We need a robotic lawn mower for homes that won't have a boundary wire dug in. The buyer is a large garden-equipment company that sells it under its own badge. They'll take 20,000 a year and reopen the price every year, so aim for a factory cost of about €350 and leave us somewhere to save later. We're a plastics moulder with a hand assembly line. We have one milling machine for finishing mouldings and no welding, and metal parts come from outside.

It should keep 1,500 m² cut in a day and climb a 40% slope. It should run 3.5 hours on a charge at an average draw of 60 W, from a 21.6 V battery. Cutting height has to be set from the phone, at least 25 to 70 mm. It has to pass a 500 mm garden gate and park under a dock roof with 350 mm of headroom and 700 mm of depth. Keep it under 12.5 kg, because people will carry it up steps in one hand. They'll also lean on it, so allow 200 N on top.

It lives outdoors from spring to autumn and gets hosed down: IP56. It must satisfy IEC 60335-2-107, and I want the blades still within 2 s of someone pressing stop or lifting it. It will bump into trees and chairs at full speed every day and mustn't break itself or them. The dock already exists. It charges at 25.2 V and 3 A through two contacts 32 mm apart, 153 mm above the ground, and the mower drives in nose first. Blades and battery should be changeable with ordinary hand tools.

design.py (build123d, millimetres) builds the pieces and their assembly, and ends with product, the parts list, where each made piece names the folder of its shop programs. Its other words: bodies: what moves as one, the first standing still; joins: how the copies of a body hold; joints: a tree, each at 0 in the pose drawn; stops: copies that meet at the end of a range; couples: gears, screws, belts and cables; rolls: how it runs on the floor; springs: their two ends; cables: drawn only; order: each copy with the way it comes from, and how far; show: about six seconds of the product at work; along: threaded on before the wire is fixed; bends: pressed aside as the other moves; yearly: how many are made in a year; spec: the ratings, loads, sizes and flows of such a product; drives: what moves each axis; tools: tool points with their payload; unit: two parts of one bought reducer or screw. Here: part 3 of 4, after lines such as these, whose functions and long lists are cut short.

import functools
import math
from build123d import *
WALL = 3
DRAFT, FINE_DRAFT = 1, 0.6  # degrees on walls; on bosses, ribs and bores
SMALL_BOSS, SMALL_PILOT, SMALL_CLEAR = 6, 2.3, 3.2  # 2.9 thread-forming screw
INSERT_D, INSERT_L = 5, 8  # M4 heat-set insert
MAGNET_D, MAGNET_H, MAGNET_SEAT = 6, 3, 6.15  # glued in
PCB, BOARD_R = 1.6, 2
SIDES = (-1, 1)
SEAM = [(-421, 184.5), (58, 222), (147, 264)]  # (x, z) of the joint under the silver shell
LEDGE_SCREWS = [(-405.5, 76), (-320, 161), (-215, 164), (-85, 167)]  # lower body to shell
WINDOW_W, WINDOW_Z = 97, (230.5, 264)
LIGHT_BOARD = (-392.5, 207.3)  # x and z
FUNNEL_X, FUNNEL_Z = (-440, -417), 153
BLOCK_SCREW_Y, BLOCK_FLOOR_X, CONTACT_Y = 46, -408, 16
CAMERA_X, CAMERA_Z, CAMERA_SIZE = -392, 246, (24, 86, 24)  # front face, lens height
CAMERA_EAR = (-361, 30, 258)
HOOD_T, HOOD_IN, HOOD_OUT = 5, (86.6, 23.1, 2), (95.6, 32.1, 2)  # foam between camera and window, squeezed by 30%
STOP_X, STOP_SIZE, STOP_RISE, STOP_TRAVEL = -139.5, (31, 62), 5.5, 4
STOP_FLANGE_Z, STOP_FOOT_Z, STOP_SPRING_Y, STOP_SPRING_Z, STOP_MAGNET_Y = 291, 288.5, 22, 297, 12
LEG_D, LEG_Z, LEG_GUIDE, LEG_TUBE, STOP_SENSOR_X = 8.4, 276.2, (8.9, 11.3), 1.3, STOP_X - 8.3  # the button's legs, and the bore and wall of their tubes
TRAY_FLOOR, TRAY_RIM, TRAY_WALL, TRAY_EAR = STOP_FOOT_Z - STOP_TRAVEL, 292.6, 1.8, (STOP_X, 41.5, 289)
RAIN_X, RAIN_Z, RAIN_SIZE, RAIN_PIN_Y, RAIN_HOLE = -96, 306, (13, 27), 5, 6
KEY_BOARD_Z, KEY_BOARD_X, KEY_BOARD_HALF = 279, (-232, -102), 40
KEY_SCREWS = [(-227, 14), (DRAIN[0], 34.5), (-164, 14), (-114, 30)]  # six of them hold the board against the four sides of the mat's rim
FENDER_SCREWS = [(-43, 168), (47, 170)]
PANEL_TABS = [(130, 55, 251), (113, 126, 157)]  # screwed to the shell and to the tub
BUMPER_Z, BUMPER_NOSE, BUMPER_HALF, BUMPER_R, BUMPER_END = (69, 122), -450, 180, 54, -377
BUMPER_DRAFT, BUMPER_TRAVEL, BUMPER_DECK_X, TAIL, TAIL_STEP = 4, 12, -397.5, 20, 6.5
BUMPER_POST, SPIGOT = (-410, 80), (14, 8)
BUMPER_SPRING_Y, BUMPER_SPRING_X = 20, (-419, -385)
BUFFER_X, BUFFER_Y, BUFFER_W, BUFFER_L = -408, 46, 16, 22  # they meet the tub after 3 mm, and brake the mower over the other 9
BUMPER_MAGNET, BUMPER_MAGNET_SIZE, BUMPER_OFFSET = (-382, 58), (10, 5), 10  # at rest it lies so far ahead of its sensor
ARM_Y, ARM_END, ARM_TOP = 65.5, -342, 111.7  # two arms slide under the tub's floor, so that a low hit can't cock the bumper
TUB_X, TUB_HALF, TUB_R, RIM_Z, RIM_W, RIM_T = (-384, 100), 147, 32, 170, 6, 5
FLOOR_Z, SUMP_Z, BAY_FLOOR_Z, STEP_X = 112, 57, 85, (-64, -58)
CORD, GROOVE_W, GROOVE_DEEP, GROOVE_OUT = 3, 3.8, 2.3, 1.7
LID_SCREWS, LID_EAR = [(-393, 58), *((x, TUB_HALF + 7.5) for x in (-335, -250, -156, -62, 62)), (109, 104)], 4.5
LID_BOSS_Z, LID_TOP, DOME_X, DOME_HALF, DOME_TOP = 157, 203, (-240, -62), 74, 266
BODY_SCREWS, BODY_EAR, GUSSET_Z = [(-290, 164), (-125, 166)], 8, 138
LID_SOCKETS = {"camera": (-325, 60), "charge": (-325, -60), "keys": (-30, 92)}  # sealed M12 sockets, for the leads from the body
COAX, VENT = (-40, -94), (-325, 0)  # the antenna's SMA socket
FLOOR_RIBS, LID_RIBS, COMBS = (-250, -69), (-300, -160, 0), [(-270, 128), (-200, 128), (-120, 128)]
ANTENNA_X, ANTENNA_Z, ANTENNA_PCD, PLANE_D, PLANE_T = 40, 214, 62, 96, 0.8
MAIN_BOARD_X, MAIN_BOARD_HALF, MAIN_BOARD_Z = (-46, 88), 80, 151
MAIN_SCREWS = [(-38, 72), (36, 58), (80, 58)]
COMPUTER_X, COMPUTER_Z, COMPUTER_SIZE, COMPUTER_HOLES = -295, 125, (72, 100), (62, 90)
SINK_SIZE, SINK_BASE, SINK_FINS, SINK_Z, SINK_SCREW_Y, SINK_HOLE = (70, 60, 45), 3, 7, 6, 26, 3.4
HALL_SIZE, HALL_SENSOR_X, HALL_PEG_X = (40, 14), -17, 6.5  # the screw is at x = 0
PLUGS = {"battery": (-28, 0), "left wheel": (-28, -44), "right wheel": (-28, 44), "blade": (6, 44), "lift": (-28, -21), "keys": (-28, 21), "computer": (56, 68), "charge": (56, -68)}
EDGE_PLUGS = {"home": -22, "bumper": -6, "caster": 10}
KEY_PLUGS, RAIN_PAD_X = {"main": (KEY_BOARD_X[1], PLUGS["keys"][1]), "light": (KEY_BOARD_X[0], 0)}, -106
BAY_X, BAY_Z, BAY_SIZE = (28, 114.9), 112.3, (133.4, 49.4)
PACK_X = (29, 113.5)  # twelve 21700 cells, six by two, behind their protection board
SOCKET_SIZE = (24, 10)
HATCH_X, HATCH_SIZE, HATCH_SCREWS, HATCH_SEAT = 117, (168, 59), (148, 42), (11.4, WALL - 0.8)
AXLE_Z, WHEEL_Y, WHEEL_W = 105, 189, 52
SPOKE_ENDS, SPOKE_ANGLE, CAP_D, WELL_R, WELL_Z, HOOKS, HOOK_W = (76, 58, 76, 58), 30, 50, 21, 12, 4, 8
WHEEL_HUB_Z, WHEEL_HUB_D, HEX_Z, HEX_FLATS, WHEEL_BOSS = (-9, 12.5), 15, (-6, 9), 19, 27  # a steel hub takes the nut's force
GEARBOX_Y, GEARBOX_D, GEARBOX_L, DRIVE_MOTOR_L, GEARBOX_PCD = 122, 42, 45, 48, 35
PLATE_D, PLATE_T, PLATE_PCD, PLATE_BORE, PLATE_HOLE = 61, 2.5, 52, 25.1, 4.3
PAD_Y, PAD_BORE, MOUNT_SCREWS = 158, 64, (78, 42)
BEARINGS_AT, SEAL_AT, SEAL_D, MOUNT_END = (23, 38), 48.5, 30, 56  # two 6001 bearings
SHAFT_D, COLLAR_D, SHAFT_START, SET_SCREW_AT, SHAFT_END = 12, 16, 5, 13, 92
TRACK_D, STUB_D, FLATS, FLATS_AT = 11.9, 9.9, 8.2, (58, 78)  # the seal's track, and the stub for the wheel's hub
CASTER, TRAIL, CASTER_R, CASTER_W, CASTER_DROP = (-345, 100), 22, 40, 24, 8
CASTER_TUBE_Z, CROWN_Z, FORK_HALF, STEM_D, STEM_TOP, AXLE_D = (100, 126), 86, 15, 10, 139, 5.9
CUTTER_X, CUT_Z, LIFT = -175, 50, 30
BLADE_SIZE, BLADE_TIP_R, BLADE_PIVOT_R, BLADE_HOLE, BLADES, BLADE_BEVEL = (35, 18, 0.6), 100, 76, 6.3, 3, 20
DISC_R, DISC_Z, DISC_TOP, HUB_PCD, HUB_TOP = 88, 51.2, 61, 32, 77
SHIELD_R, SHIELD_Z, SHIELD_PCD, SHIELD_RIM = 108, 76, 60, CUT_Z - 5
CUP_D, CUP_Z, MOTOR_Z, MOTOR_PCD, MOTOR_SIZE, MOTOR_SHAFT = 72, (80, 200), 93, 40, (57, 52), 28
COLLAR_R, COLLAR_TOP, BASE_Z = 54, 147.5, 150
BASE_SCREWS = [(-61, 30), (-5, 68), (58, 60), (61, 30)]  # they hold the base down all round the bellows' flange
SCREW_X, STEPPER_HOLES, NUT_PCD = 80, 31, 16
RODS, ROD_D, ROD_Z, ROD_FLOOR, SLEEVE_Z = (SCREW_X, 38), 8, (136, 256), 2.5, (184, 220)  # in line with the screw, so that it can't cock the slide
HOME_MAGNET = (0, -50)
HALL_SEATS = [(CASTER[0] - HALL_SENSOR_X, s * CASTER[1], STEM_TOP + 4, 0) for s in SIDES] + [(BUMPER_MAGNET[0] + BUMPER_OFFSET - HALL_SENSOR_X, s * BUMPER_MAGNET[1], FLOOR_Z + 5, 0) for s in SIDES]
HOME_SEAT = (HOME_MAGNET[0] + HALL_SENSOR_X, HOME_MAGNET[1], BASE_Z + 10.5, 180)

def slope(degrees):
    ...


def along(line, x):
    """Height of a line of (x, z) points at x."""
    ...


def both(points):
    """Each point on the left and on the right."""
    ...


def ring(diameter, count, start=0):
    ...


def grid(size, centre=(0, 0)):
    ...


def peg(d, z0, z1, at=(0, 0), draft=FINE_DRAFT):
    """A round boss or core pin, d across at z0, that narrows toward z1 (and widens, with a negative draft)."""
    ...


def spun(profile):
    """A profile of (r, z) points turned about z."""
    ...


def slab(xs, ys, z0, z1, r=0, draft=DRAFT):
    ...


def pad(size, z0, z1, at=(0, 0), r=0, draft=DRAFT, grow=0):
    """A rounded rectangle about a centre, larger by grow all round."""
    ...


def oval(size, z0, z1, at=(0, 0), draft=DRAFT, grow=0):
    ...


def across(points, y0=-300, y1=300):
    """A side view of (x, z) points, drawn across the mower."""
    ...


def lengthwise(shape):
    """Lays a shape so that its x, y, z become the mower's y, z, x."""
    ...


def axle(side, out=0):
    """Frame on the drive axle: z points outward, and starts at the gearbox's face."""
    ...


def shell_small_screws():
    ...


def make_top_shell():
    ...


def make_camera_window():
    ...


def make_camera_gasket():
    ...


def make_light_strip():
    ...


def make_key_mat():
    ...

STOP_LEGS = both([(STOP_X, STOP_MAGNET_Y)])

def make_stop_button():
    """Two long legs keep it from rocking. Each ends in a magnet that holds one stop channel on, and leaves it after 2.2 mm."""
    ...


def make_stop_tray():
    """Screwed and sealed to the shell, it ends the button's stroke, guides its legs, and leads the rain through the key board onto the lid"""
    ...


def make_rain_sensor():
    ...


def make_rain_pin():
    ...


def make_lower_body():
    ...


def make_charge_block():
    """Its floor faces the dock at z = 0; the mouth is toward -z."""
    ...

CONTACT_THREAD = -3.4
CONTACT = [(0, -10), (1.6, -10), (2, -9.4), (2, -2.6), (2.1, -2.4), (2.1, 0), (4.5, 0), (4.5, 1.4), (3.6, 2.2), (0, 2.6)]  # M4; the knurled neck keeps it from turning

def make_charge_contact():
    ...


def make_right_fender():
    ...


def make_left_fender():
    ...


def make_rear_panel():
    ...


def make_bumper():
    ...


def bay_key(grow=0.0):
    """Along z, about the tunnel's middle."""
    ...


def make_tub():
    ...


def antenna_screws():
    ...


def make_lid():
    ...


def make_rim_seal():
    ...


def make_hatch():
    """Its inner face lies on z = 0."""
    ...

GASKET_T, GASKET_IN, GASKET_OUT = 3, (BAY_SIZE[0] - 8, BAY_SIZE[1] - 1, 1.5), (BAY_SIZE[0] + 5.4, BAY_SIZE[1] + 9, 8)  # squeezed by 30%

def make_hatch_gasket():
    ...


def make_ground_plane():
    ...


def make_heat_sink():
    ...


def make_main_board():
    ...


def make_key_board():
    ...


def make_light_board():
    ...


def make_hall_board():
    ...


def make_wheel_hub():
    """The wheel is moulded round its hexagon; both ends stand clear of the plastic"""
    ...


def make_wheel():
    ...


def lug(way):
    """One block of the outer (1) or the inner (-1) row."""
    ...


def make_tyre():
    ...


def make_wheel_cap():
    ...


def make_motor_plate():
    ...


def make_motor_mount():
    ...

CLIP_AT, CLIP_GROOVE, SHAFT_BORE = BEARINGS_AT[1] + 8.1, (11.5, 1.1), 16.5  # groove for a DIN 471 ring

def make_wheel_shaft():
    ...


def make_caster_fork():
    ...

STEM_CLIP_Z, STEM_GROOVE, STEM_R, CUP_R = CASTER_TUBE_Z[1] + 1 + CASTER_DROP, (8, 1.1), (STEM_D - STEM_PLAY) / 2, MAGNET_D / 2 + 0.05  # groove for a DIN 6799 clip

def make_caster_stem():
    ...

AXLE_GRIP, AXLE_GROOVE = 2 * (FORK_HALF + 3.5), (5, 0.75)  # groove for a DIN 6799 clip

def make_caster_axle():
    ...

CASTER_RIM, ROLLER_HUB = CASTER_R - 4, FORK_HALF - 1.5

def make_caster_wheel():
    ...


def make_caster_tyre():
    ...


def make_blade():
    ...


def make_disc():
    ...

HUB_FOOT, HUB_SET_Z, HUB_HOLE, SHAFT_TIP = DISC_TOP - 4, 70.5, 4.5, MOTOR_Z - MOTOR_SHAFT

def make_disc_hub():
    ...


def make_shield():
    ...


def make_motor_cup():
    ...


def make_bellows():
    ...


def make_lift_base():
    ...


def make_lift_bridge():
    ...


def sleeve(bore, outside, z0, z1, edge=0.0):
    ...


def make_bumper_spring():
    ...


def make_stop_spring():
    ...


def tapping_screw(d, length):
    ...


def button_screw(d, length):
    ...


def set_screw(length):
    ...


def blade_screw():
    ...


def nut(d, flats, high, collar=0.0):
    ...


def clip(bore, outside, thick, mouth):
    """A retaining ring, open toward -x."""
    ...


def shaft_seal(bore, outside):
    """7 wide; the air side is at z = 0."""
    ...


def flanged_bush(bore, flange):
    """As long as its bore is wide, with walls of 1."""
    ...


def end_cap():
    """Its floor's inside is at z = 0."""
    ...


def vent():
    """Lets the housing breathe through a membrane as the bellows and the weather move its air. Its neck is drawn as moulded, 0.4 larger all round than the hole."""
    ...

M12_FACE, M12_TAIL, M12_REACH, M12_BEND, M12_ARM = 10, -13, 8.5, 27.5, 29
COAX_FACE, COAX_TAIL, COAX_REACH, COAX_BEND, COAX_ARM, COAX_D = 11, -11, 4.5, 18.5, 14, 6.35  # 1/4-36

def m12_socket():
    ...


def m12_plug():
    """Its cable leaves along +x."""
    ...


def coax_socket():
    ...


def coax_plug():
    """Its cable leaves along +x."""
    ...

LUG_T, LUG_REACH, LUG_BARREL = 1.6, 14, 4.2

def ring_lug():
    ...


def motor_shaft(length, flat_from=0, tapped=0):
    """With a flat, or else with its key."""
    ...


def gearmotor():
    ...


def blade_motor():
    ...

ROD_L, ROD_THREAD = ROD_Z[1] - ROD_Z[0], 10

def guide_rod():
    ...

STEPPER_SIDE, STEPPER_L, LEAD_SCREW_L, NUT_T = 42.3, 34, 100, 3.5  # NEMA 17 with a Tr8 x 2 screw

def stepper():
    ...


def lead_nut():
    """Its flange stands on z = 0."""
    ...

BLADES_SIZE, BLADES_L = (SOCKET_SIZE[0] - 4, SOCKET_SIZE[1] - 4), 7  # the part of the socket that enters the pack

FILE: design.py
def battery():
    """Along z, like the tunnel that it fills."""
    front, rear = PACK_X
    with BuildPart() as pack:
        add(pad(BAY_SIZE, rear, front, r=5, draft=FINE_DRAFT, grow=-0.2))
        add([pad(BLADES_SIZE, front, front + BLADES_L + 0.3, r=1.5, draft=0, grow=0.3), pad(BLADES_SIZE, front, front + 1, r=1.5, draft=45, grow=1.3), bay_key(0.4)], mode=Mode.SUBTRACT)
        add([pad((30, 1.6), rear, rear + 12, (0, -10), draft=0), pad((30, 4), rear + 11, rear + 14, (0, -10), draft=0)])  # a tab to pull it by, which lies in the hatch's grip
    return pack.part


SOCKET_TAIL = BAY_X[0] - 12


def battery_socket():
    x, catch, tip = SOCKET_SIZE[0] / 2, BAY_X[0] - 3.4, PACK_X[0] + BLADES_L
    with BuildPart() as socket:
        add([pad(SOCKET_SIZE, BAY_X[0], SOCKET_TAIL, r=2, draft=0), pad(SOCKET_SIZE, BAY_X[0], PACK_X[0], r=2, draft=0, grow=2)])
        add([pad(BLADES_SIZE, PACK_X[0], tip - 1, r=1.5, draft=0), pad(BLADES_SIZE, tip - 1, tip, r=1.5, draft=45)])  # with a lead-in
        for s in SIDES:  # latches that hold it in the wall when the pack is pulled off
            add(pad((4, 6), SOCKET_TAIL + 1, catch + 0.7, (s * x, 0), draft=0), mode=Mode.SUBTRACT)
            add(across([(s * a, z) for a, z in ((x - 1, SOCKET_TAIL), (x, SOCKET_TAIL), (x, catch - 4.5), (x + 0.7, catch - 0.5), (x + 0.7, catch), (x - 1, catch))], -2.5, 2.5))
    return socket.part


def camera():
    deep, wide, high = CAMERA_SIZE
    x, _, top = CAMERA_EAR
    with BuildPart() as module:
        add(lengthwise(pad((wide, high), CAMERA_X + 2, CAMERA_X + deep, (0, CAMERA_Z), 4, 0)))
        add([lengthwise(peg(14, CAMERA_X + 2, CAMERA_X, (s * 30, CAMERA_Z), 15)) for s in SIDES])  # lenses, 60 apart
        add(lengthwise(pad(HOOD_OUT[:2], CAMERA_X + 2, CAMERA_X + 4, (0, sum(WINDOW_Z) / 2), HOOD_OUT[2], 0, 0.2)))  # flange for the gasket
        add([slab((CAMERA_X + deep - 3, x + 5), (y - 5, y + 5), top - WALL, top, 2, 0) for _, y, _ in both([CAMERA_EAR])])
        add([peg(SMALL_CLEAR, top - WALL, top, at, 0) for at in both([CAMERA_EAR])], mode=Mode.SUBTRACT)
    return module.part


ANTENNA_D, ANTENNA_H, ANTENNA_FOOT = 52, 17, 2


def antenna():
    with BuildPart() as puck:
        add(peg(ANTENNA_D, 0, ANTENNA_H, draft=4))
        fillet(puck.faces().sort_by(Axis.Z)[-1].edges(), 4)
        with PolarLocations(0, 3):
            add(oval((20, 9), 0, ANTENNA_FOOT, (ANTENNA_PCD / 2 - 5, 0), 0))
        add([peg(SMALL_CLEAR, 0, ANTENNA_FOOT, at, 0) for at in ring(ANTENNA_PCD, 3)], mode=Mode.SUBTRACT)
    return puck.part


COMPUTER_PLUGS = {"camera": (-10, 40), "main": (12, 40), "antenna": (12, -40)}


def computer():
    posts = both([(0, SINK_SCREW_Y)])
    with BuildPart() as module:
        add(pad(COMPUTER_SIZE, 0, PCB, r=3, draft=0))
        add([pad((40, 40), PCB, SINK_Z, r=2, draft=0), pad((17, 14), PCB, 4, (-12, -39), draft=0)])  # processor's lid and RTK receiver
        add([peg(5.6, PCB, SINK_Z, at, 0) for at in posts] + [pad((14, 7), PCB, 8, at, draft=0) for at in COMPUTER_PLUGS.values()])
        add([peg(SMALL_CLEAR, 0, PCB, at, 0) for at in grid(COMPUTER_HOLES)] + [peg(3, 0, SINK_Z, at, 0) for at in posts], mode=Mode.SUBTRACT)
    return module.part


# ---------------------------------------------------------------- where things sit

DOWNWARD = Rot(180, 0, 0)  # turns a screw's head down, or a motor's shaft
CUTTER = Pos(CUTTER_X, 0, 0)
AXLES = [axle(s) for s in SIDES]
TURNED = [place * Rot(0, 0, SPOKE_ANGLE) for place in AXLES]
WHEELS = [place * Pos(0, 0, WHEEL_Y - GEARBOX_Y) for place in TURNED]
CASTERS = [Pos(*at, 0) for at in both([CASTER])]
CASTER_HUBS = [place * Pos(TRAIL, 0, CASTER_R) * Rot(90, 0, 0) for place in CASTERS]
BLADE_PIVOTS = [CUTTER * Rot(0, 0, 360 * k / BLADES) * Pos(BLADE_PIVOT_R, 0, 0) for k in range(BLADES)]
BLADE_MOTOR = CUTTER * Pos(0, 0, MOTOR_Z) * DOWNWARD
STEPPER = CUTTER * Pos(SCREW_X, 0, BASE_Z)
HALL_BOARDS = [Location((x, y, z), (0, 0, turn)) for x, y, z, turn in HALL_SEATS] + [CUTTER * Location(HOME_SEAT[:3], (0, 0, HOME_SEAT[3]))]
COMPUTER = Pos(COMPUTER_X, 0, COMPUTER_Z)
REARWARD = Plane.YZ.location
BLOCK = REARWARD * Pos(0, FUNNEL_Z, BLOCK_FLOOR_X)
HATCH = REARWARD * Pos(0, BAY_Z, HATCH_X)
BUMPER_SPRINGS = [(BUMPER_SPRING_X[0], s * BUMPER_SPRING_Y, BUMPER_Z[1] - WALL / 2) for s in SIDES]
STOP_SPRINGS = both([(STOP_X, STOP_SPRING_Y, TRAY_FLOOR)])
LID_UNDER = LID_TOP - WALL
SPIGOT_FOOT, PENNY_T, WASHER_T = BUMPER_Z[1] - WALL - 0.3, 1.2, 0.8

def at_height(points, z, frame=Location(), turn=Location()):
    return [frame * Pos(*p[:2], z) * turn for p in points]


def from_below(points, z, frame=Location()):
    return at_height(points, z, frame, DOWNWARD)


def on_axles(points, z, turn=Location()):
    return [place for frame in AXLES for place in at_height(points, z, frame, turn)]


# ---------------------------------------------------------------- wiring

def lead(d, finish, *points, body="frame"):
    """A cable along a line of points, with bends of a little over three diameters."""
    points, through = [Vector(*p) for p in points], []
    ways = [(b - a).normalized() for a, b in zip(points, points[1:])]
    for k, p in enumerate(points):
        before, after = ways[max(k - 1, 0)], ways[min(k, len(ways) - 1)]
        reach = 3.2 * d * slope(before.get_angle(after) / 2) if 0 < k < len(ways) else 0
        through += [(p - before * reach, before), (p + after * reach, after)] if reach > 0.01 else [(p, after)]
    return {"d": d, "finish": finish, "through": [[body, [round(v, 2) for v in p], [round(v, 3) for v in way]] for p, way in through]}


def wires(d, colours, *points):
    """Single wires that run side by side along a line of points."""
    shifts = [Vector(1, 1, 1) * 0.75 * d * (k - (len(colours) - 1) / 2) for k in range(len(colours))]
    return [lead(d, f"{colour} plastic", *(Vector(*p) + shift for p in points)) for colour, shift in zip(colours, shifts)]


def cables():
    black, red, grey, sensor = "black rubber", "red plastic", "grey plastic", ("red", "yellow", "black")
    board, arch = MAIN_BOARD_Z + PCB, 182
    into = lambda name, top=arch, shift=0: [(PLUGS[name][0] + shift, PLUGS[name][1], top), (PLUGS[name][0] + shift, PLUGS[name][1], board + 7)]
    combed = lambda side, out, z, first=0: [(COMBS[first][0] - 14, side * (COMBS[0][1] + out), z), (COMBS[-1][0] + 18, side * (COMBS[0][1] + out), z)]
    edge = lambda name, side, out: [(-66, side * (COMBS[0][1] + out), board + 2.2), (EDGE_PLUGS[name], side * (COMBS[0][1] + out), board + 2.2), (EDGE_PLUGS[name], side * (MAIN_BOARD_HALF - 1), board + 2.2)]
    tail = lambda k, far: [tuple((HALL_BOARDS[k] * Pos(HALL_SIZE[0] / 2 + run, 0, PCB + 2.2)).position) for run in (-1, far)]
    socket = lambda name, z: (COMPUTER_X + COMPUTER_PLUGS[name][0], COMPUTER_PLUGS[name][1], z)
    rise, side_y, plugged, plug_z = PLUGS["battery"][0] - 30, COMBS[0][1], COMPUTER_Z + 8, LID_UNDER + M12_BEND
    plug = lambda name, x, up=0: [(x, LID_SOCKETS[name][1], plug_z + up), (LID_SOCKETS[name][0] + M12_ARM, LID_SOCKETS[name][1], plug_z + up)]
    tail_of = lambda name, z, shift=0: [(LID_SOCKETS[name][0] + shift, LID_SOCKETS[name][1], height) for height in (LID_UNDER + M12_TAIL, z)]
    out = wires(2.6, sensor, (SOCKET_TAIL + 2, 0, BAY_Z), (rise + 2, 0, BAY_Z), (rise + 2, 0, arch), *into("battery"))  # plus, thermistor, minus
    for k, (side, name) in enumerate(zip(SIDES, ("left wheel", "right wheel"))):
        y = PLUGS[name][1]
        out.append(lead(4.5, black, (0.4 - GEARBOX_D / 2, y, AXLE_Z + 2), (rise, y, AXLE_Z + 2), (rise, y, arch), *into(name)))
        out += wires(1, sensor, *tail(k, 8), *combed(side, 4, 138), *edge("caster", side, 4))
        out += wires(1, sensor, *tail(k + 2, 36), *combed(side, 1, 134), *edge("bumper", side, 1))
        x, y, lane, colour = BLOCK_FLOOR_X + 2.5 + LUG_BARREL / 2, side * CONTACT_Y, 1.2 * side, red if side < 0 else black
        out.append(lead(2.2, colour, (x, y, FUNNEL_Z + LUG_REACH), (x, y, 174), (-393, y, 191), (-366 + lane, y, 226 + lane), (-366 + lane, -100, 226 + lane), (-262, -100, plug_z + lane), *plug("charge", -262, lane)))
        out.append(lead(2.2, colour, *tail_of("charge", 165 + lane, lane), (-366 + lane, LID_SOCKETS["charge"][1], 165 + lane), (-366 + lane, -side_y, 165 + lane), (-325, -side_y, 165 + lane),
                        *combed(-1, 0, 126 + lane), (-60, -side_y, 172 + lane), (PLUGS["charge"][0] + 2 * side, -side_y, 172 + lane), *into("charge", 172 + lane, 2 * side)))
        pin = (RAIN_X, side * RAIN_PIN_Y)
        out.append(lead(1.2, red if side < 0 else black, (*pin, RAIN_Z - 11), (*pin, 288), (RAIN_PAD_X, pin[1], 288), (RAIN_PAD_X, pin[1], KEY_BOARD_Z + PCB)))
    home = tail(4, 16)
    out += wires(1, sensor, *home, (home[1][0], -74, home[1][2]), (home[1][0], -side_y + 2, 131), (COMBS[-1][0] + 18, -side_y + 2, 131), *edge("home", -1, -2))
    x, y, z = CUTTER_X + SCREW_X, -STEPPER_SIDE / 2, BASE_Z - STEPPER_L + 9
    out += wires(1.3, ("red", "blue", "green", "black"), (x, y + 1, z), (x, -33, z), (rise, -33, z), (rise, PLUGS["lift"][1], 160), (rise, PLUGS["lift"][1], arch), *into("lift"))
    blade = lead(4.5, black, (CUTTER_X, -20, MOTOR_Z + MOTOR_SIZE[1]), (CUTTER_X, -20, 210), (CUTTER_X - 53, -20, 210), (CUTTER_X - 53, -4, 210), body="cutter")
    blade["through"] += lead(4.5, black, (CUTTER_X - 53, 104, 165), (CUTTER_X - 53, side_y, 165), (-195, side_y, 165), *combed(1, 0, 127, 2), (-50, 112, arch), (PLUGS["blade"][0], 112, arch), *into("blade"))["through"]
    out.append(blade)
    out.append(lead(4, black, socket("main", plugged), socket("main", 168), (socket("main", 0)[0], 116, 168), (PLUGS["computer"][0], 116, 174), *into("computer", 174)))
    # the leads to the lid's sockets lie in loops, so that body and lid each lift by 150 mm and more to be unplugged
    out.append(lead(5, black, (CAMERA_X + CAMERA_SIZE[0], 12, CAMERA_Z - 4), (-348, 12, CAMERA_Z - 4), (-348, -36, CAMERA_Z - 4), (-258, -36, plug_z), *plug("camera", -258)))
    out.append(lead(4, black, *tail_of("camera", 170), (-364, LID_SOCKETS["camera"][1], 170), (-364, 126, 170), (socket("camera", 0)[0], 126, 170), socket("camera", 170), socket("camera", plugged)))
    (x, y), keys_z = KEY_PLUGS["main"], KEY_BOARD_Z + PCB + 2.5
    out.append(lead(5, grey, (x - 1, y, keys_z), (-76, y, keys_z), (-76, 126, 262), (34, 126, plug_z), *plug("keys", 34)))
    out.append(lead(4, grey, *tail_of("keys", 166), (80, LID_SOCKETS["keys"][1], 166), (80, y, 192), *into("keys", 192)))
    (x, y), z = COAX, LID_UNDER + COAX_BEND
    out.append(lead(2.8, black, (ANTENNA_X, 0.5 - ANTENNA_D / 2, z + 3), (ANTENNA_X, y, z + 3), (x + 40, y, z), (x + COAX_ARM, y, z)))
    out.append(lead(2.8, black, (x, y, LID_UNDER + COAX_TAIL), (x, y, 178), (40, y, 178), (40, y - 20, 178), (socket("antenna", 0)[0], y - 20, 178), socket("antenna", 178), socket("antenna", plugged)))
    z = LIGHT_BOARD[1] + 4
    out += wires(1.2, ("red", "black"), (KEY_PLUGS["light"][0] + 1, 0, keys_z), (-238, 0, keys_z), (-335, 0, z + 4), (-362, 0, z + 4), (-376, 0, z), (LIGHT_BOARD[0] + 5, 0, z))
    return out


if __name__ == "__main__":
    screw, small_screw, m4x8, m3x6 = tapping_screw(3.9, 13), tapping_screw(2.9, 9.5), button_screw(4, 8), button_screw(3, 6)
    m4x10, m4x20, m4x4, pivot_screw = button_screw(4, 10), button_screw(4, 20), set_screw(4), blade_screw()
    insert, magnet, washer, penny = sleeve(4, INSERT_D, -INSERT_L, 0), peg(MAGNET_D, 0, MAGNET_H, draft=0), sleeve(4.3, 9, 0, WASHER_T), sleeve(4.3, 16, 0, PENNY_T)
    wheel, wheel_hub, tyre, cap, mount, plate, shaft = make_wheel(), make_wheel_hub(), make_tyre(), make_wheel_cap(), make_motor_mount(), make_motor_plate(), make_wheel_shaft()
    drive_case, drive_shaft, drive_seal, circlip = gearmotor(), motor_shaft(20), shaft_seal(TRACK_D, SEAL_D), clip(11.5, 15, 1, 3.3)
    inner_ring, outer_ring, o_ring = sleeve(SHAFT_D, 17.1, 0, 8), sleeve(17.2, 28, 0, 8, 0.3), Solid.make_torus(PAD_BORE / 2 + 1, 1)
    axle_washer, axle_nut, contact_nut, lug = sleeve(8.4, 16, 0, 1.6), nut(8, 13, 6.8, 2.4), nut(4, 7, 4.6) + sleeve(4, 10, 0, 0.8), ring_lug()
    fork, stem, caster_axle, caster_wheel, caster_tyre = make_caster_fork(), make_caster_stem(), make_caster_axle(), make_caster_wheel(), make_caster_tyre()
    caster_bush, roller_bush, stem_clip, axle_clip = flanged_bush(STEM_D, 18), flanged_bush(6, 12), clip(8, 16, 1, 6.5), clip(5, 11, 0.7, 4.1)
    guide_bush, rod, blade, hall_board = sleeve(ROD_D + 0.05, 12, 0, 8, 0.4), guide_rod(), make_blade(), make_hall_board()
    rain_pin, contact, bumper_spring, stop_spring = make_rain_pin(), make_charge_contact(), make_bumper_spring(), make_stop_spring()
    lid_socket, lid_plug, socket_nut, buffer = m12_socket(), m12_plug(), nut(16, 19, 3), pad((BUFFER_W, BUFFER_W), 0, BUFFER_L, r=1, draft=0)
    flange, contacts, hub_face = PAD_Y - GEARBOX_Y, [(s * CONTACT_Y, 0) for s in SIDES], WHEEL_HUB_Z[1]
    bearings = [place * Pos(0, 0, z) for place in AXLES for z in BEARINGS_AT]
    assembly = Compound(children=[
        Location() * make_tub(),  # Tub-1
        Location() * make_lid(),  # Lid-1
        Pos(0, 0, RIM_Z - GROOVE_DEEP / 2) * make_rim_seal(),  # Rim seal-1
        *[place * screw for place in at_height(both(LID_SCREWS), RIM_Z + WALL)],  # Lid screw
        Pos(*LID_SOCKETS["camera"], LID_UNDER) * lid_socket,  # Camera socket-1
        Pos(*LID_SOCKETS["charge"], LID_UNDER) * lid_socket,  # Charge socket-1
        Pos(*LID_SOCKETS["keys"], LID_UNDER) * lid_socket,  # Keys socket-1
        *[place * socket_nut for place in at_height(LID_SOCKETS.values(), LID_TOP)],  # Socket nut
        Pos(*LID_SOCKETS["camera"], LID_UNDER) * lid_plug,  # Camera plug-1
        Pos(*LID_SOCKETS["charge"], LID_UNDER) * lid_plug,  # Charge plug-1
        Pos(*LID_SOCKETS["keys"], LID_UNDER) * lid_plug,  # Keys plug-1
        Pos(*COAX, LID_UNDER) * coax_socket(),  # Antenna socket-1
        Pos(*COAX, LID_TOP) * nut(COAX_D, 8, 2),  # Antenna nut-1
        Pos(*COAX, LID_UNDER) * coax_plug(),  # Antenna plug-1
        Pos(*VENT, LID_TOP) * vent(),  # Vent-1

        Location() * make_top_shell(),  # Top shell-1
        Location() * make_camera_window(),  # Camera window-1
        Location() * make_light_strip(),  # Light strip-1
        Location() * make_key_mat(),  # Key mat-1
        Location() * make_stop_button(),  # Stop button-1
        *[place * magnet for place in at_height(STOP_LEGS, LEG_Z)],  # Stop magnet
        Location() * make_stop_tray(),  # Stop tray-1
        *[place * small_screw for place in from_below(both([TRAY_EAR]), TRAY_EAR[2] - WALL)],  # Tray screw
        *[Pos(*at) * stop_spring for at in STOP_SPRINGS],  # Stop spring
        Pos(0, 0, KEY_BOARD_Z) * make_key_board(),  # Key board-1
        *[place * small_screw for place in from_below(both(KEY_SCREWS), KEY_BOARD_Z)],  # Key board screw
        Pos(RAIN_X, 0, RAIN_Z) * make_rain_sensor(),  # Rain sensor-1
        *[place * rain_pin for place in at_height(both([(RAIN_X, RAIN_PIN_Y)]), RAIN_Z - 1)],  # Rain pin
        Location() * camera(),  # Stereo camera-1
        REARWARD * Pos(0, sum(WINDOW_Z) / 2, CAMERA_X + 2 - HOOD_T) * make_camera_gasket(),  # Camera gasket-1
        *[place * small_screw for place in from_below(both([CAMERA_EAR]), CAMERA_EAR[2] - WALL)],  # Camera screw
        Pos(LIGHT_BOARD[0], 0, LIGHT_BOARD[1]) * make_light_board(),  # Light board-1
        *[place * small_screw for place in from_below(shell_small_screws()[-2:], LIGHT_BOARD[1])],  # Light board screw
        Location() * make_left_fender(),  # Left fender-1
        Location() * make_right_fender(),  # Right fender-1
        *[Pos(x, y, along(SEAM, x) - 4.5) * DOWNWARD * tapping_screw(3.9, 16) for x, y in both(FENDER_SCREWS)],  # Fender screw
        Location() * make_lower_body(),  # Lower body-1
        *[Pos(x, y, along(SEAM, x) - 4) * DOWNWARD * screw for x, y in both(LEDGE_SCREWS)],  # Shell screw
        *[place * screw for place in from_below(both(BODY_SCREWS), RIM_Z - WALL - 0.5)],  # Body screw
        BLOCK * make_charge_block(),  # Charge block-1
        *[place * small_screw for place in at_height([(s * BLOCK_SCREW_Y, 0) for s in SIDES], -1.5, BLOCK)],  # Charge block screw
        *[place * contact for place in from_below(contacts, 0, BLOCK)],  # Charge contact
        *[place * lug for place in at_height(contacts, 2.5, BLOCK, Rot(0, 0, 90))],  # Ring lug
        *[place * contact_nut for place in at_height(contacts, 2.5 + LUG_T, BLOCK)],  # Contact nut
        Location() * make_rear_panel(),  # Rear panel-1
        *[Pos(x, y, z - WALL) * DOWNWARD * screw for x, y, z in both(PANEL_TABS)],  # Panel screw

        Location() * make_bumper(),  # Bumper-1
        *[place * peg(BUMPER_MAGNET_SIZE[0], 0, BUMPER_MAGNET_SIZE[1], draft=0) for place in at_height(both([BUMPER_MAGNET]), ARM_TOP - 0.2 - BUMPER_MAGNET_SIZE[1])],  # Bumper magnet
        *[Pos(*at) * REARWARD * bumper_spring for at in BUMPER_SPRINGS],  # Bumper spring
        *[Pos(*at) * REARWARD * buffer for at in both([(BUFFER_X, BUFFER_Y, BUMPER_Z[1] - WALL / 2)])],  # Bumper buffer
        *[place * penny for place in from_below(both([BUMPER_POST]), SPIGOT_FOOT)],  # Bumper washer
        *[place * screw for place in from_below(both([BUMPER_POST]), SPIGOT_FOOT - PENNY_T)],  # Bumper screw

        REARWARD * Pos(0, BAY_Z, 0) * battery(),  # Battery-1
        REARWARD * Pos(0, BAY_Z, 0) * battery_socket(),  # Battery socket-1
        HATCH * make_hatch(),  # Hatch-1
        HATCH * Pos(0, 0, -GASKET_T) * make_hatch_gasket(),  # Hatch gasket-1
        *[place * insert for place in at_height(grid(HATCH_SCREWS), 0, HATCH)],  # Hatch insert
        *[place * washer for place in at_height(grid(HATCH_SCREWS), HATCH_SEAT[1], HATCH)],  # Hatch washer
        *[place * m4x10 for place in at_height(grid(HATCH_SCREWS), HATCH_SEAT[1] + WASHER_T, HATCH)],  # Hatch screw

        Pos(0, 0, MAIN_BOARD_Z) * make_main_board(),  # Main board-1
        *[place * small_screw for place in at_height(both(MAIN_SCREWS), MAIN_BOARD_Z + PCB)],  # Main board screw
        *[place * hall_board for place in HALL_BOARDS],  # Hall board
        *[place * Pos(0, 0, PCB) * small_screw for place in HALL_BOARDS],  # Hall board screw
        COMPUTER * computer(),  # Vision computer-1
        *[place * small_screw for place in at_height(grid(COMPUTER_HOLES), PCB, COMPUTER)],  # Computer screw
        COMPUTER * Pos(0, 0, SINK_Z) * make_heat_sink(),  # Heat sink-1
        *[place * button_screw(3, 8) for place in at_height(both([(0, SINK_SCREW_Y)]), SINK_Z + SINK_BASE, COMPUTER)],  # Heat sink screw
        Pos(ANTENNA_X, 0, ANTENNA_Z) * make_ground_plane(),  # Ground plane-1
        Pos(ANTENNA_X, 0, ANTENNA_Z + PLANE_T) * antenna(),  # Satellite antenna-1
        *[place * small_screw for place in at_height(antenna_screws(), ANTENNA_Z + PLANE_T + ANTENNA_FOOT)],  # Antenna screw

        *[place * drive_case for place in AXLES],  # Gearmotor
        *[place * drive_shaft for place in TURNED],  # Gearmotor shaft
        *[place * plate for place in AXLES],  # Motor plate
        *[place * m4x8 for place in on_axles(ring(GEARBOX_PCD, 4), PLATE_T)],  # Gearmotor screw
        *[place * small_screw for place in on_axles(ring(PLATE_PCD, 4, 45), 0, DOWNWARD)],  # Motor plate screw
        *[place * mount for place in AXLES],  # Motor mount
        *[place * Pos(0, 0, flange - 0.78) * o_ring for place in AXLES],  # Mount O-ring
        *[place * screw for place in on_axles(grid(MOUNT_SCREWS), flange + 3.5)],  # Mount screw
        *[place * inner_ring for place in bearings],  # Bearing inner ring
        *[place * outer_ring for place in bearings],  # Bearing outer ring
        *[place * shaft for place in TURNED],  # Wheel shaft
        *[place * Rot(0, 0, 180) * Pos(COLLAR_D / 2, 0, SET_SCREW_AT) * REARWARD * m4x4 for place in TURNED],  # Shaft set screw
        *[place * Pos(0, 0, CLIP_AT) * circlip for place in TURNED],  # Shaft circlip
        *[place * Pos(0, 0, SEAL_AT + 7) * DOWNWARD * drive_seal for place in AXLES],  # Wheel seal
        *[place * wheel_hub for place in WHEELS],  # Wheel hub
        *[place * wheel for place in WHEELS],  # Wheel
        *[place * tyre for place in WHEELS],  # Tyre
        *[place * Pos(0, 0, hub_face) * axle_washer for place in WHEELS],  # Wheel washer
        *[place * Pos(0, 0, hub_face + 1.6) * axle_nut for place in WHEELS],  # Wheel nut
        *[place * cap for place in WHEELS],  # Wheel cap

        *[place * Pos(0, 0, CASTER_TUBE_Z[1]) * caster_bush for place in CASTERS],  # Upper caster bush
        *[place * Pos(0, 0, CASTER_TUBE_Z[0]) * DOWNWARD * caster_bush for place in CASTERS],  # Lower caster bush
        *[place * fork for place in CASTERS],  # Caster fork
        *[place * stem for place in CASTERS],  # Caster stem
        *[place * Pos(0, 0, STEM_TOP - 2) * magnet for place in CASTERS],  # Caster magnet
        *[place * Pos(0, 0, STEM_CLIP_Z) * Rot(0, 0, 90) * stem_clip for place in CASTERS],  # Stem clip
        *[place * Pos(0, 0, STEM_TOP + 1.6) * end_cap() for place in CASTERS],  # Caster cap
        *[place * Pos(0, 0, AXLE_GRIP / 2) * caster_axle for place in CASTER_HUBS],  # Caster axle
        *[place * Pos(0, 0, -AXLE_GRIP / 2 - 0.7) * axle_clip for place in CASTER_HUBS],  # Axle clip
        *[place * caster_wheel for place in CASTER_HUBS],  # Caster wheel
        *[place * turn * Pos(0, 0, ROLLER_HUB) * roller_bush for place in CASTER_HUBS for turn in (Location(), DOWNWARD)],  # Caster wheel bush
        *[place * caster_tyre for place in CASTER_HUBS],  # Caster tyre

        CUTTER * make_lift_base(),  # Lift base-1
        *[place * screw for place in at_height(both(BASE_SCREWS), BASE_Z + WALL, CUTTER)],  # Lift base screw
        STEPPER * stepper(),  # Lift motor-1
        STEPPER * spun([(0, -6.8), (4, -6.8), (4, LEAD_SCREW_L - 0.8), (3.2, LEAD_SCREW_L), (0, LEAD_SCREW_L)]),  # Lead screw-1
        CUTTER * Pos(SCREW_X, 0, CUP_Z[1]) * lead_nut(),  # Lead nut-1
        *[place * m3x6 for place in at_height(grid((STEPPER_HOLES, STEPPER_HOLES)), WALL, STEPPER)],  # Lift motor screw
        *[place * small_screw for place in at_height(both([(SCREW_X, NUT_PCD / 2)]), CUP_Z[1] + NUT_T, CUTTER)],  # Lead nut screw
        *[place * rod for place in at_height(both([RODS]), ROD_Z[0], CUTTER)],  # Guide rod
        *[place * m4x10 for place in from_below(both([RODS]), ROD_Z[0] - ROD_FLOOR, CUTTER) + at_height(both([RODS]), ROD_Z[1] + ROD_FLOOR, CUTTER)],  # Rod screw
        CUTTER * make_lift_bridge(),  # Lift bridge-1
        CUTTER * make_motor_cup(),  # Motor cup-1
        *[place * guide_bush for z in (SLEEVE_Z[0], SLEEVE_Z[1] - 8) for place in at_height(both([RODS]), z, CUTTER)],  # Guide bush
        CUTTER * Pos(*HOME_MAGNET, CUP_Z[1] - MAGNET_H) * magnet,  # Home magnet-1
        CUTTER * Pos(0, 0, CUP_Z[0] + WALL) * shaft_seal(8, 22),  # Blade seal-1
        BLADE_MOTOR * blade_motor(),  # Blade motor-1
        BLADE_MOTOR * motor_shaft(MOTOR_SHAFT, 18, 10),  # Blade motor shaft-1
        *[place * washer for place in from_below(ring(MOTOR_PCD, 4), CUP_Z[0], CUTTER)],  # Sealing washer
        *[place * m4x20 for place in from_below(ring(MOTOR_PCD, 4), CUP_Z[0] - WASHER_T, CUTTER)],  # Blade motor screw
        CUTTER * make_bellows(),  # Bellows-1
        CUTTER * make_shield(),  # Shield-1
        *[place * screw for place in from_below(ring(SHIELD_PCD, 4, 45), SHIELD_Z, CUTTER)],  # Shield screw
        CUTTER * make_disc_hub(),  # Disc hub-1
        CUTTER * Pos(9, 0, HUB_SET_Z) * REARWARD * set_screw(6),  # Hub set screw-1
        CUTTER * Pos(0, 0, HUB_FOOT) * DOWNWARD * button_screw(4, 16),  # Hub screw-1
        CUTTER * make_disc(),  # Disc-1
        *[place * m4x8 for place in from_below(ring(HUB_PCD, 3, 60), DISC_TOP - WALL, CUTTER)],  # Disc screw
        *[place * Pos(0, 0, DISC_Z) * DOWNWARD * insert for place in BLADE_PIVOTS],  # Disc insert
        *[place * Pos(0, 0, CUT_Z) * blade for place in BLADE_PIVOTS],  # Blade
        *[place * Pos(0, 0, CUT_Z) * DOWNWARD * pivot_screw for place in BLADE_PIVOTS],  # Blade screw
    ])


# ---------------------------------------------------------------- the product

UP, DOWN, REAR, FRONT = [0, 0, 1], [0, 0, -1], [1, 0, 0], [-1, 0, 0]
SIDE_NAMES, LEADS = ("left", "right"), ("Camera", "Charge", "Keys", "Antenna")
SILVER, GRAPHITE, BLACK = "#d2d5dd paint", "#2c2e30 plastic", "#1f2022 plastic"


def copies(name, count, first=1):
    return [f"{name}-{k}" for k in range(first, first + count)]


def put(names, way, travel):
    return {"put": [names] if isinstance(names, str) else names, "from": way, "travel": travel}


def made(name, material, finish, **more):
    return {name: {"folder": name.lower().replace(" ", "_"), "material": material, "finish": finish, **more}}


def standard(size, *names, **more):
    return {name: {"bought": size, **more} for name in names}


def unit(name, bought, material, finish, grams, **more):
    return {name: {"bought": bought, "material": material, "finish": finish, "grams": grams, **more}}


def thread(d, pitch, start, end, male=False):
    return {"male": male, "d": d, "pitch": pitch, "from": list(start), "to": list(end)}


def tapped(d, pitch, points, z0, z1):
    return [thread(d, pitch, (*at, z0), (*at, z1)) for at in points]


def m12_pair(name, pins, rating):
    """A socket in the lid, and the plug that screws into it."""
    in_lid, for_plug = thread(16, 1.5, (0, 0, 0), (0, 0, M12_FACE), True), thread(12, 1, (0, 0, 1), (0, 0, M12_FACE))
    return {**unit(f"{name} socket", f"circular connector M12 A, {pins} pins, panel, rear mount, {rating}", "brass, nickel plated", "nickel", 20, threads=[in_lid, for_plug]),
            **unit(f"{name} plug", f"circular cable plug M12 A, {pins} pins, angled, {rating}", "pa66 and brass", "black plastic", 23, threads=[thread(12, 1, (0, 0, M12_FACE - M12_REACH), (0, 0, M12_FACE), True)])}

def pieces():
    gearmotor_name = "brushless planetary gear motor 42 mm, 24 V 25 W, 71:1, 45 rpm, 3.5 N m, Hall sensors, keyed 8 mm shaft, four M4 on 35, with a spring-applied brake of 0.1 N m on the motor"
    motor_name = "brushless motor 57 mm, 24 V 60 W, 2800 rpm, 0.2 N m, Hall sensors, thermistor, two sealed 608 bearings"
    bearing_name = "deep-groove ball bearing 6001-2RS, 12 x 28 x 8, sealed"
    stepper_name = "NEMA 17 stepper motor, 1.3 A, with its lead screw Tr8 x 2 and nut"
    return {
        **made("Top shell", "ASA", SILVER), **made("Left fender", "ASA", SILVER), **made("Right fender", "ASA", SILVER),
        **made("Lower body", "ASA", GRAPHITE), **made("Rear panel", "ASA", "#3b3c40 plastic"), **made("Bumper", "ASA", GRAPHITE),
        **made("Camera window", "PC", "#15171f plastic"), **made("Camera gasket", "foam", "black rubber"), **made("Light strip", "PC", "#a9cdfb plastic"), **made("Key mat", "silicone", "#6d717b plastic"),
        **made("Stop button", "PC-ABS", "#e5413c plastic"), **made("Stop tray", "ASA", BLACK), **made("Rain sensor", "ASA", "#b9bcc6 plastic"), **made("Rain pin", "stainless steel 304", "stainless steel"),
        **made("Charge block", "PBT-GF30 V0", BLACK), **made("Charge contact", "brass C260", "nickel", threads=[thread(4, 0.7, (0, 0, CONTACT_THREAD), (0, 0, CONTACT[0][1]), True)]),
        **made("Tub", "PC-ABS V0", BLACK), **made("Lid", "PC-ABS V0", BLACK), **made("Rim seal", "silicone", "grey rubber"), **made("Hatch", "ASA", GRAPHITE), **made("Hatch gasket", "foam", "black rubber"),
        **made("Ground plane", "galvanised steel DX51D", "zinc steel"), **made("Heat sink", "aluminium 6063-T6", "aluminium"),
        **made("Main board", "FR4", "green plastic"), **made("Key board", "FR4", "green plastic"), **made("Light board", "FR4", "white plastic"), **made("Hall board", "FR4", "green plastic"),
        **made("Wheel", "PP-GF30", BLACK), **made("Tyre", "TPE", "#2a2b30 plastic"), **made("Wheel cap", "ASA", BLACK), **made("Motor mount", "PA6-GF30", BLACK),
        **made("Motor plate", "galvanised steel DX51D", "zinc steel"), **made("Wheel hub", "sintered stainless steel", "stainless steel"),
        **made("Wheel shaft", "stainless steel 303", "stainless steel", threads=[thread(8, 1.25, (0, 0, FLATS_AT[1] + 2), (0, 0, SHAFT_END), True), thread(4, 0.7, (-4, 0, SET_SCREW_AT), (-COLLAR_D / 2, 0, SET_SCREW_AT))]),
        **made("Caster fork", "PA6-GF30", BLACK), **made("Caster stem", "stainless steel 304", "stainless steel"), **made("Caster axle", "stainless steel 304", "stainless steel"),
        **made("Caster wheel", "PP", BLACK), **made("Caster tyre", "TPE", "#2a2b30 plastic"),
        **made("Lift base", "PA6-GF30", BLACK), **made("Lift bridge", "PA6-GF30", BLACK), **made("Motor cup", "PA6-GF30", BLACK), **made("Bellows", "rubber EPDM", "black rubber"),
        **made("Shield", "PP-GF30", BLACK), **made("Disc", "PA6-GF30", BLACK), **made("Disc hub", "aluminium 6061-T6", "aluminium"), **made("Blade", "stainless steel 420", "stainless steel"),
        **made("Bumper spring", "stainless steel 304", "stainless steel"), **made("Stop spring", "stainless steel 304", "stainless steel"),

        **standard("TAPPING 3.9x13", "Lid screw", "Shell screw", "Body screw", "Panel screw", "Bumper screw", "Mount screw", "Lift base screw", "Shield screw", finish="stainless steel"),
        **standard("TAPPING 3.9x16", "Fender screw", finish="stainless steel"),
        **standard("TAPPING 2.9x9.5", "Key board screw", "Tray screw", "Camera screw", "Light board screw", "Charge block screw", "Main board screw", "Hall board screw", "Computer screw", "Antenna screw", "Motor plate screw", "Lead nut screw"),
        # but for those of hatch and heat sink, the machine screws and set screws are bought with a locking patch
        **standard("ISO7380 M4x8", "Gearmotor screw", "Disc screw"), **standard("ISO7380 M4x10", "Hatch screw", "Rod screw", finish="stainless steel"), **standard("ISO7380 M4x16", "Hub screw"),
        **standard("ISO7380 M4x20", "Blade motor screw", finish="stainless steel"), **standard("NYLON M4", "Sealing washer"),
        **standard("ISO7380 M3x6", "Lift motor screw"), **standard("ISO7380 M3x8", "Heat sink screw"), **standard("ISO4026 M4x4", "Shaft set screw"), **standard("ISO4026 M4x6", "Hub set screw"),
        **standard("ISO7089 M4", "Hatch washer", finish="stainless steel"), **standard("ISO7089 M8", "Wheel washer"), **standard("ISO7040 M8", "Wheel nut"),
        **unit("Contact nut", "serrated flange nut M4, class 8, zinc plated", "steel, class 8", "zinc steel", 1.46, threads=tapped(4, 0.7, [(0, 0)], 0, 4.6)),
        **standard("INSERT M4x8", "Hatch insert", "Disc insert"), **standard("MAGNET 6x3", "Stop magnet", "Caster magnet", "Home magnet"), **standard("MAGNET 10x5", "Bumper magnet"),
        **standard("DIN6799 8", "Stem clip"), **standard("DIN6799 5", "Axle clip"), **standard("ORING 64x2", "Mount O-ring"),
        **unit("Bearing inner ring", bearing_name, "bearing steel", "steel", 7), **unit("Bearing outer ring", bearing_name, "bearing steel", "steel", 15),
        **unit("Bumper washer", "large or penny washer M4, 16 x 1.2, zinc steel", "mild steel", "zinc steel", 1.8),
        **unit("Shaft circlip", "shaft circlip DIN 471 12 x 1, groove 11.5 x 1.1", "spring steel", "blackened steel", 0.5, flexible=True),
        **unit("Wheel seal", "rotary shaft seal 12 x 30 x 7, type A, nbr", "rubber", "black rubber", 7), **unit("Blade seal", "rotary shaft seal 8 x 22 x 7, type A, nbr", "rubber", "black rubber", 5.1),
        **unit("Upper caster bush", "flanged plain bush 10 x 12 x 10, flange 18, plastic", "filled pa6", "dark grey plastic", 0.7),
        **unit("Lower caster bush", "flanged plain bush 10 x 12 x 10, flange 18, plastic", "filled pa6", "dark grey plastic", 0.7),
        **unit("Caster wheel bush", "flanged plain bush 6 x 8 x 6, flange 12, plastic", "filled pa6", "dark grey plastic", 0.28),
        **unit("Bumper buffer", "self-adhesive buffer 16 x 16 x 22, microcellular polyurethane, 150 N at 40%", "foam", "black rubber", 2),
        **unit("Guide bush", "dry-running bronze bush 8 x 12 x 8, with graphite", "bronze", "bronze", 4),
        **unit("Guide rod", "linear shaft 8 h6 x 120, hardened and ground, M4 in both ends", "hardened shaft steel", "steel", 45, threads=tapped(4, 0.7, [(0, 0)], 0, ROD_THREAD) + tapped(4, 0.7, [(0, 0)], ROD_L, ROD_L - ROD_THREAD)),
        **m12_pair("Camera", 8, "30 V, 2 A"), **m12_pair("Charge", 4, "250 V, 4 A"), **m12_pair("Keys", 12, "30 V, 1.5 A"),
        **unit("Socket nut", "connector lock nut M16 x 1.5, 19 across flats", "brass, nickel plated", "nickel", 2.8, threads=tapped(16, 1.5, [(0, 0)], 0, 3)),
        **unit("Antenna socket", "sealed SMA bulkhead jack, rear mount, on its coax", "brass, gold plated", "gold", 5, threads=[thread(COAX_D, 0.706, (0, 0, 0), (0, 0, COAX_FACE), True)]),
        **unit("Antenna nut", "SMA bulkhead nut, 8 across flats", "brass, gold plated", "gold", 0.4, threads=tapped(COAX_D, 0.706, [(0, 0)], 0, 2)),
        **unit("Antenna plug", "angled SMA plug, on the antenna's coax", "brass, gold plated", "gold", 6, threads=tapped(COAX_D, 0.706, [(0, 0)], COAX_FACE - COAX_REACH, COAX_FACE)),
        **unit("Caster cap", "push-on end cap 18 x 20, EPDM", "rubber", "black rubber", 2.2),
        **unit("Vent", "push-in membrane vent, 12 mm hole, IP67", "rubber", "grey rubber", 1.6, flexible=True),
        **unit("Ring lug", "bare ring terminal 2.5 mm2, M4", "copper, tinned", "tin", 1.2),
        **unit("Blade screw", "mower blade shoulder screw M4 x 8, shoulder 6 x 1.2, with locking patch", "stainless steel", "stainless steel", 2.4, threads=[thread(4, 0.7, (0, 0, CUT_Z - DISC_Z), (0, 0, CUT_Z - DISC_Z - INSERT_L), True)]),
        **unit("Gearmotor", gearmotor_name, "steel and zinc", "steel", 890, threads=tapped(4, 0.7, ring(GEARBOX_PCD, 4), 0, -8)), **unit("Gearmotor shaft", gearmotor_name, "steel C45", "steel", 12),
        **unit("Blade motor", motor_name, "steel and aluminium", "black paint", 520, threads=tapped(4, 0.7, ring(MOTOR_PCD, 4), 0, -8)),
        **unit("Blade motor shaft", motor_name, "stainless steel 420", "steel", 14, threads=tapped(4, 0.7, [(0, 0)], MOTOR_SHAFT, MOTOR_SHAFT - 10)),
        **unit("Lift motor", stepper_name, "laminated steel and aluminium", "black paint", 214, threads=tapped(3, 0.5, grid((STEPPER_HOLES, STEPPER_HOLES)), 0, -4.5)),
        **unit("Lead screw", stepper_name, "stainless steel 304", "steel", 35, threads=[thread(8, 2, (0, 0, 3), (0, 0, LEAD_SCREW_L), True)]),
        **unit("Lead nut", stepper_name, "brass", "brass", 14, threads=tapped(8, 2, [(0, 0)], -10, 5)),
        **unit("Battery", "lithium-ion battery pack 6S2P 21700, 21.6 V 11.6 Ah, with protection board, thermistor and 20 A fuse", "cells in a PC-ABS V0 case", "dark grey plastic", 1050),
        **unit("Battery socket", "snap-in blind-mate battery connector, 4 way, 20 A", "PA6 V0 and brass", "black plastic", 6),
        **unit("Stereo camera", "sealed stereo camera module, 60 mm base, USB, 5 V 1.5 W", "aluminium and glass", "black paint", 75),
        **unit("Satellite antenna", "active multi-band GNSS antenna, 3.3 V, three-hole base", "ceramic in ASA", "white plastic", 70),
        **unit("Vision computer", "vision computer module with RTK receiver, IMU, Wi-Fi and 4G, 5 V 7 W", "FR4", "green plastic", 65, threads=tapped(3, 0.5, both([(0, SINK_SCREW_Y)]), SINK_Z, 0)),
    }


def bodies():
    out = {"frame": ["Tub-1"]}
    for k, side in enumerate(SIDE_NAMES, 1):
        turning = ("Gearmotor shaft", "Wheel shaft", "Shaft set screw", "Shaft circlip", "Wheel hub", "Wheel", "Tyre", "Wheel washer", "Wheel nut", "Wheel cap")
        out[f"{side} wheel"] = [f"{name}-{k}" for name in turning] + copies("Bearing inner ring", 2, 2 * k - 1)
        out[f"{side} caster"] = [f"{name}-{k}" for name in ("Caster fork", "Caster stem", "Caster magnet", "Stem clip", "Caster axle", "Axle clip")]
        out[f"{side} caster wheel"] = [f"Caster wheel-{k}", f"Caster tyre-{k}", *copies("Caster wheel bush", 2, 2 * k - 1)]
    out["cutter"] = ["Motor cup-1", "Home magnet-1", "Blade seal-1", "Blade motor-1", "Lead nut-1", "Shield-1", *copies("Guide bush", 4), *copies("Sealing washer", 4), *copies("Blade motor screw", 4), *copies("Lead nut screw", 2), *copies("Shield screw", 4)]
    out["lead screw"] = ["Lead screw-1"]
    out["disc"] = ["Blade motor shaft-1", "Disc hub-1", "Hub set screw-1", "Hub screw-1", "Disc-1", *copies("Disc screw", 3), *copies("Disc insert", BLADES), *copies("Blade screw", BLADES)]
    out.update({f"blade {k}": [f"Blade-{k}"] for k in range(1, BLADES + 1)})
    return {**out, "bumper": ["Bumper-1", *copies("Bumper magnet", 2), *copies("Bumper buffer", 2)], "stop button": ["Stop button-1", *copies("Stop magnet", 2)]}


def joins():
    each = lambda names, host, how: [[name, host, how] for name in names]
    out = each(["Camera window-1", "Light strip-1", "Rain sensor-1", "Stop tray-1"], "Top shell-1", "glue") + each(copies("Rain pin", 2), "Rain sensor-1", "press")
    out += each(copies("Hatch insert", 4), "Tub-1", "press") + each(copies("Disc insert", BLADES), "Disc-1", "press")  # knurled, and set in with heat
    out += each([*copies("Upper caster bush", 2), *copies("Lower caster bush", 2), *copies("Caster cap", 2)], "Tub-1", "press") + each(copies("Charge contact", 2), "Charge block-1", "press")
    out += [["Blade seal-1", "Motor cup-1", "press"], ["Battery socket-1", "Tub-1", "snap"]] + each(copies("Guide bush", 4), "Motor cup-1", "glue") + each(copies("Bumper magnet", 2) + copies("Bumper buffer", 2), "Bumper-1", "glue")
    out += each(copies("Stop magnet", 2), "Stop button-1", "glue") + [["Vent-1", "Lid-1", "snap"], ["Camera gasket-1", "Stereo camera-1", "glue"], ["Home magnet-1", "Motor cup-1", "glue"], ["Hatch gasket-1", "Hatch-1", "glue"]]
    for k in (1, 2):
        out += each([f"Wheel seal-{k}", *copies("Bearing outer ring", 2, 2 * k - 1)], f"Motor mount-{k}", "press") + each(copies("Bearing inner ring", 2, 2 * k - 1), f"Wheel shaft-{k}", "press")
        out += each(copies("Caster wheel bush", 2, 2 * k - 1), f"Caster wheel-{k}", "press") + [[f"Wheel-{k}", f"Wheel hub-{k}", "overmould"]]
        out += [[f"{a}-{k}", f"{b}-{k}", how] for a, b, how in (("Tyre", "Wheel", "overmould"), ("Caster tyre", "Caster wheel", "overmould"), ("Wheel cap", "Wheel", "snap"), ("Caster stem", "Caster fork", "press"), ("Caster magnet", "Caster stem", "glue"))]
    return out


def joints():
    joint = lambda name, kind, on, moves, at, axis, **more: {"name": name, "type": kind, "on": on, "moves": moves, "at": list(at), "axis": axis, **more}
    out = []
    for s, side in zip(SIDES, SIDE_NAMES):
        x, y = CASTER[0], s * CASTER[1]
        out += [joint(f"{side} wheel", "hinge", "frame", f"{side} wheel", (0, s * WHEEL_Y, AXLE_Z), [0, -1, 0]),
                joint(f"{side} caster", "turn-slide", "frame", f"{side} caster", (x, y, FLOOR_Z), UP, range=[-CASTER_DROP, 0], lifted=True, holds_by="load"),
                joint(f"{side} caster wheel", "hinge", f"{side} caster", f"{side} caster wheel", (x + TRAIL, y, CASTER_R), [0, -1, 0])]
    out += [joint("lift", "slide", "frame", "cutter", (CUTTER_X, 0, CUP_Z[1]), UP, range=[-LIFT, LIFT]),
            joint("lead screw", "hinge", "frame", "lead screw", (CUTTER_X + SCREW_X, 0, BASE_Z), UP),
            joint("disc", "hinge", "cutter", "disc", (CUTTER_X, 0, MOTOR_Z), UP)]
    out += [joint(f"blade {k}", "hinge", "disc", f"blade {k}", (CUTTER_X + x, y, CUT_Z), UP) for k, (x, y) in enumerate(ring(2 * BLADE_PIVOT_R, BLADES), 1)]
    # when one corner is hit alone the bumper also turns by 2 degrees in its slots
    return out + [joint("bumper", "slide", "frame", "bumper", (BUMPER_POST[0], 0, BUMPER_Z[1]), REAR, range=[0, BUMPER_TRAVEL]),
                  joint("stop button", "slide", "frame", "stop button", (STOP_X, 0, STOP_FLANGE_Z), DOWN, range=[0, STOP_TRAVEL])]


def stops():
    ends = [("lift", -LIFT, "Motor cup-1", "Lift base-1"), ("lift", LIFT, "Motor cup-1", "Lift bridge-1"), ("bumper", 0, "Bumper-1", "Tub-1"), ("bumper", BUMPER_TRAVEL, "Bumper-1", "Tub-1"),
            ("stop button", 0, "Stop button-1", "Top shell-1"), ("stop button", STOP_TRAVEL, "Stop button-1", "Stop tray-1")]
    for k, side in enumerate(SIDE_NAMES, 1):
        ends += [(f"{side} caster.slide", 0, f"Caster fork-{k}", f"Lower caster bush-{k}"), (f"{side} caster.slide", -CASTER_DROP, f"Stem clip-{k}", f"Upper caster bush-{k}")]
    return [{"joint": joint, "at": at, "between": [a, b]} for joint, at, a, b in ends]


def springs():
    out = [{"copy": f"Bumper spring-{k}", "from": ["bumper", [x, y, z]], "to": ["frame", [BUMPER_SPRING_X[1], y, z]]} for k, (x, y, z) in enumerate(BUMPER_SPRINGS, 1)]
    out += [{"copy": f"Stop spring-{k}", "from": ["frame", [x, y, z]], "to": ["stop button", [x, y, STOP_SPRING_Z]]} for k, (x, y, z) in enumerate(STOP_SPRINGS, 1)]
    return out + [{"copy": "Bellows-1", "from": ["frame", [CUTTER_X, 0, BASE_Z]], "to": ["cutter", [CUTTER_X, 0, CUP_Z[0]]]}]


def group(name, first, *steps):
    return {"group": name, "steps": [{"put": [first]}, *steps]}


def drive_steps(k):
    name, out, back = SIDE_NAMES[k - 1], [0, SIDES[k - 1], 0], [0, -SIDES[k - 1], 0]
    four, radial = lambda what: copies(what, 4, 4 * k - 3), list((TURNED[k - 1] * Pos(-1, 0, 0)).position - TURNED[k - 1].position)
    bearing = lambda n: [f"Bearing inner ring-{n}", f"Bearing outer ring-{n}"]
    return [group(f"{name} motor", f"Gearmotor-{k}", put(f"Gearmotor shaft-{k}", out, 20), put(f"Motor plate-{k}", out, 25), put(four("Gearmotor screw"), out, 12)),
            # each bearing is pressed by the ring that is tight, before the gearmotor slides on
            group(f"{name} shaft", f"Wheel shaft-{k}", put(bearing(2 * k - 1), out, 72)),
            group(f"{name} drive", f"Motor mount-{k}", put(f"@{name} shaft", back, 95), put(bearing(2 * k), out, 58), put(f"Shaft circlip-{k}", out, 50), put(f"Wheel seal-{k}", out, 50),
                  put(f"@{name} motor", back, 25), put(four("Motor plate screw"), back, 12), put(f"Shaft set screw-{k}", radial, 30), put(f"Mount O-ring-{k}", back, 157)),
            put(f"@{name} drive", out, 157), put(four("Mount screw"), out, 15)]


def caster_steps(k):
    name = SIDE_NAMES[k - 1]
    return [group(f"{name} roller", f"Caster wheel-{k}", {"put": [f"Caster tyre-{k}"], "in_place": "poured"},  # injected over the wheel in its mould
                  put(f"Caster wheel bush-{2 * k - 1}", [0, -1, 0], 12), put(f"Caster wheel bush-{2 * k}", [0, 1, 0], 12)),
            group(f"{name} caster", f"Caster fork-{k}", put(f"Caster stem-{k}", DOWN, 60), put(f"Caster magnet-{k}", UP, 6), put(f"@{name} roller", DOWN, 55), put(f"Caster axle-{k}", [0, -1, 0], 45), put(f"Axle clip-{k}", REAR, 12)),
            put(f"@{name} caster", DOWN, 45), put(f"Stem clip-{k}", [0, 1, 0], 15), put(f"Caster cap-{k}", UP, 22)]


def wheel_steps(k):
    name, out = SIDE_NAMES[k - 1], [0, SIDES[k - 1], 0]
    return [group(f"{name} wheel", f"Wheel hub-{k}", put(f"Wheel-{k}", out, 40), {"put": [f"Tyre-{k}"], "in_place": "poured"}),  # each is injected over the last in its mould
            put(f"@{name} wheel", out, 60), put(f"Wheel washer-{k}", out, 20), put(f"Wheel nut-{k}", out, 20), put(f"Wheel cap-{k}", out, 25)]
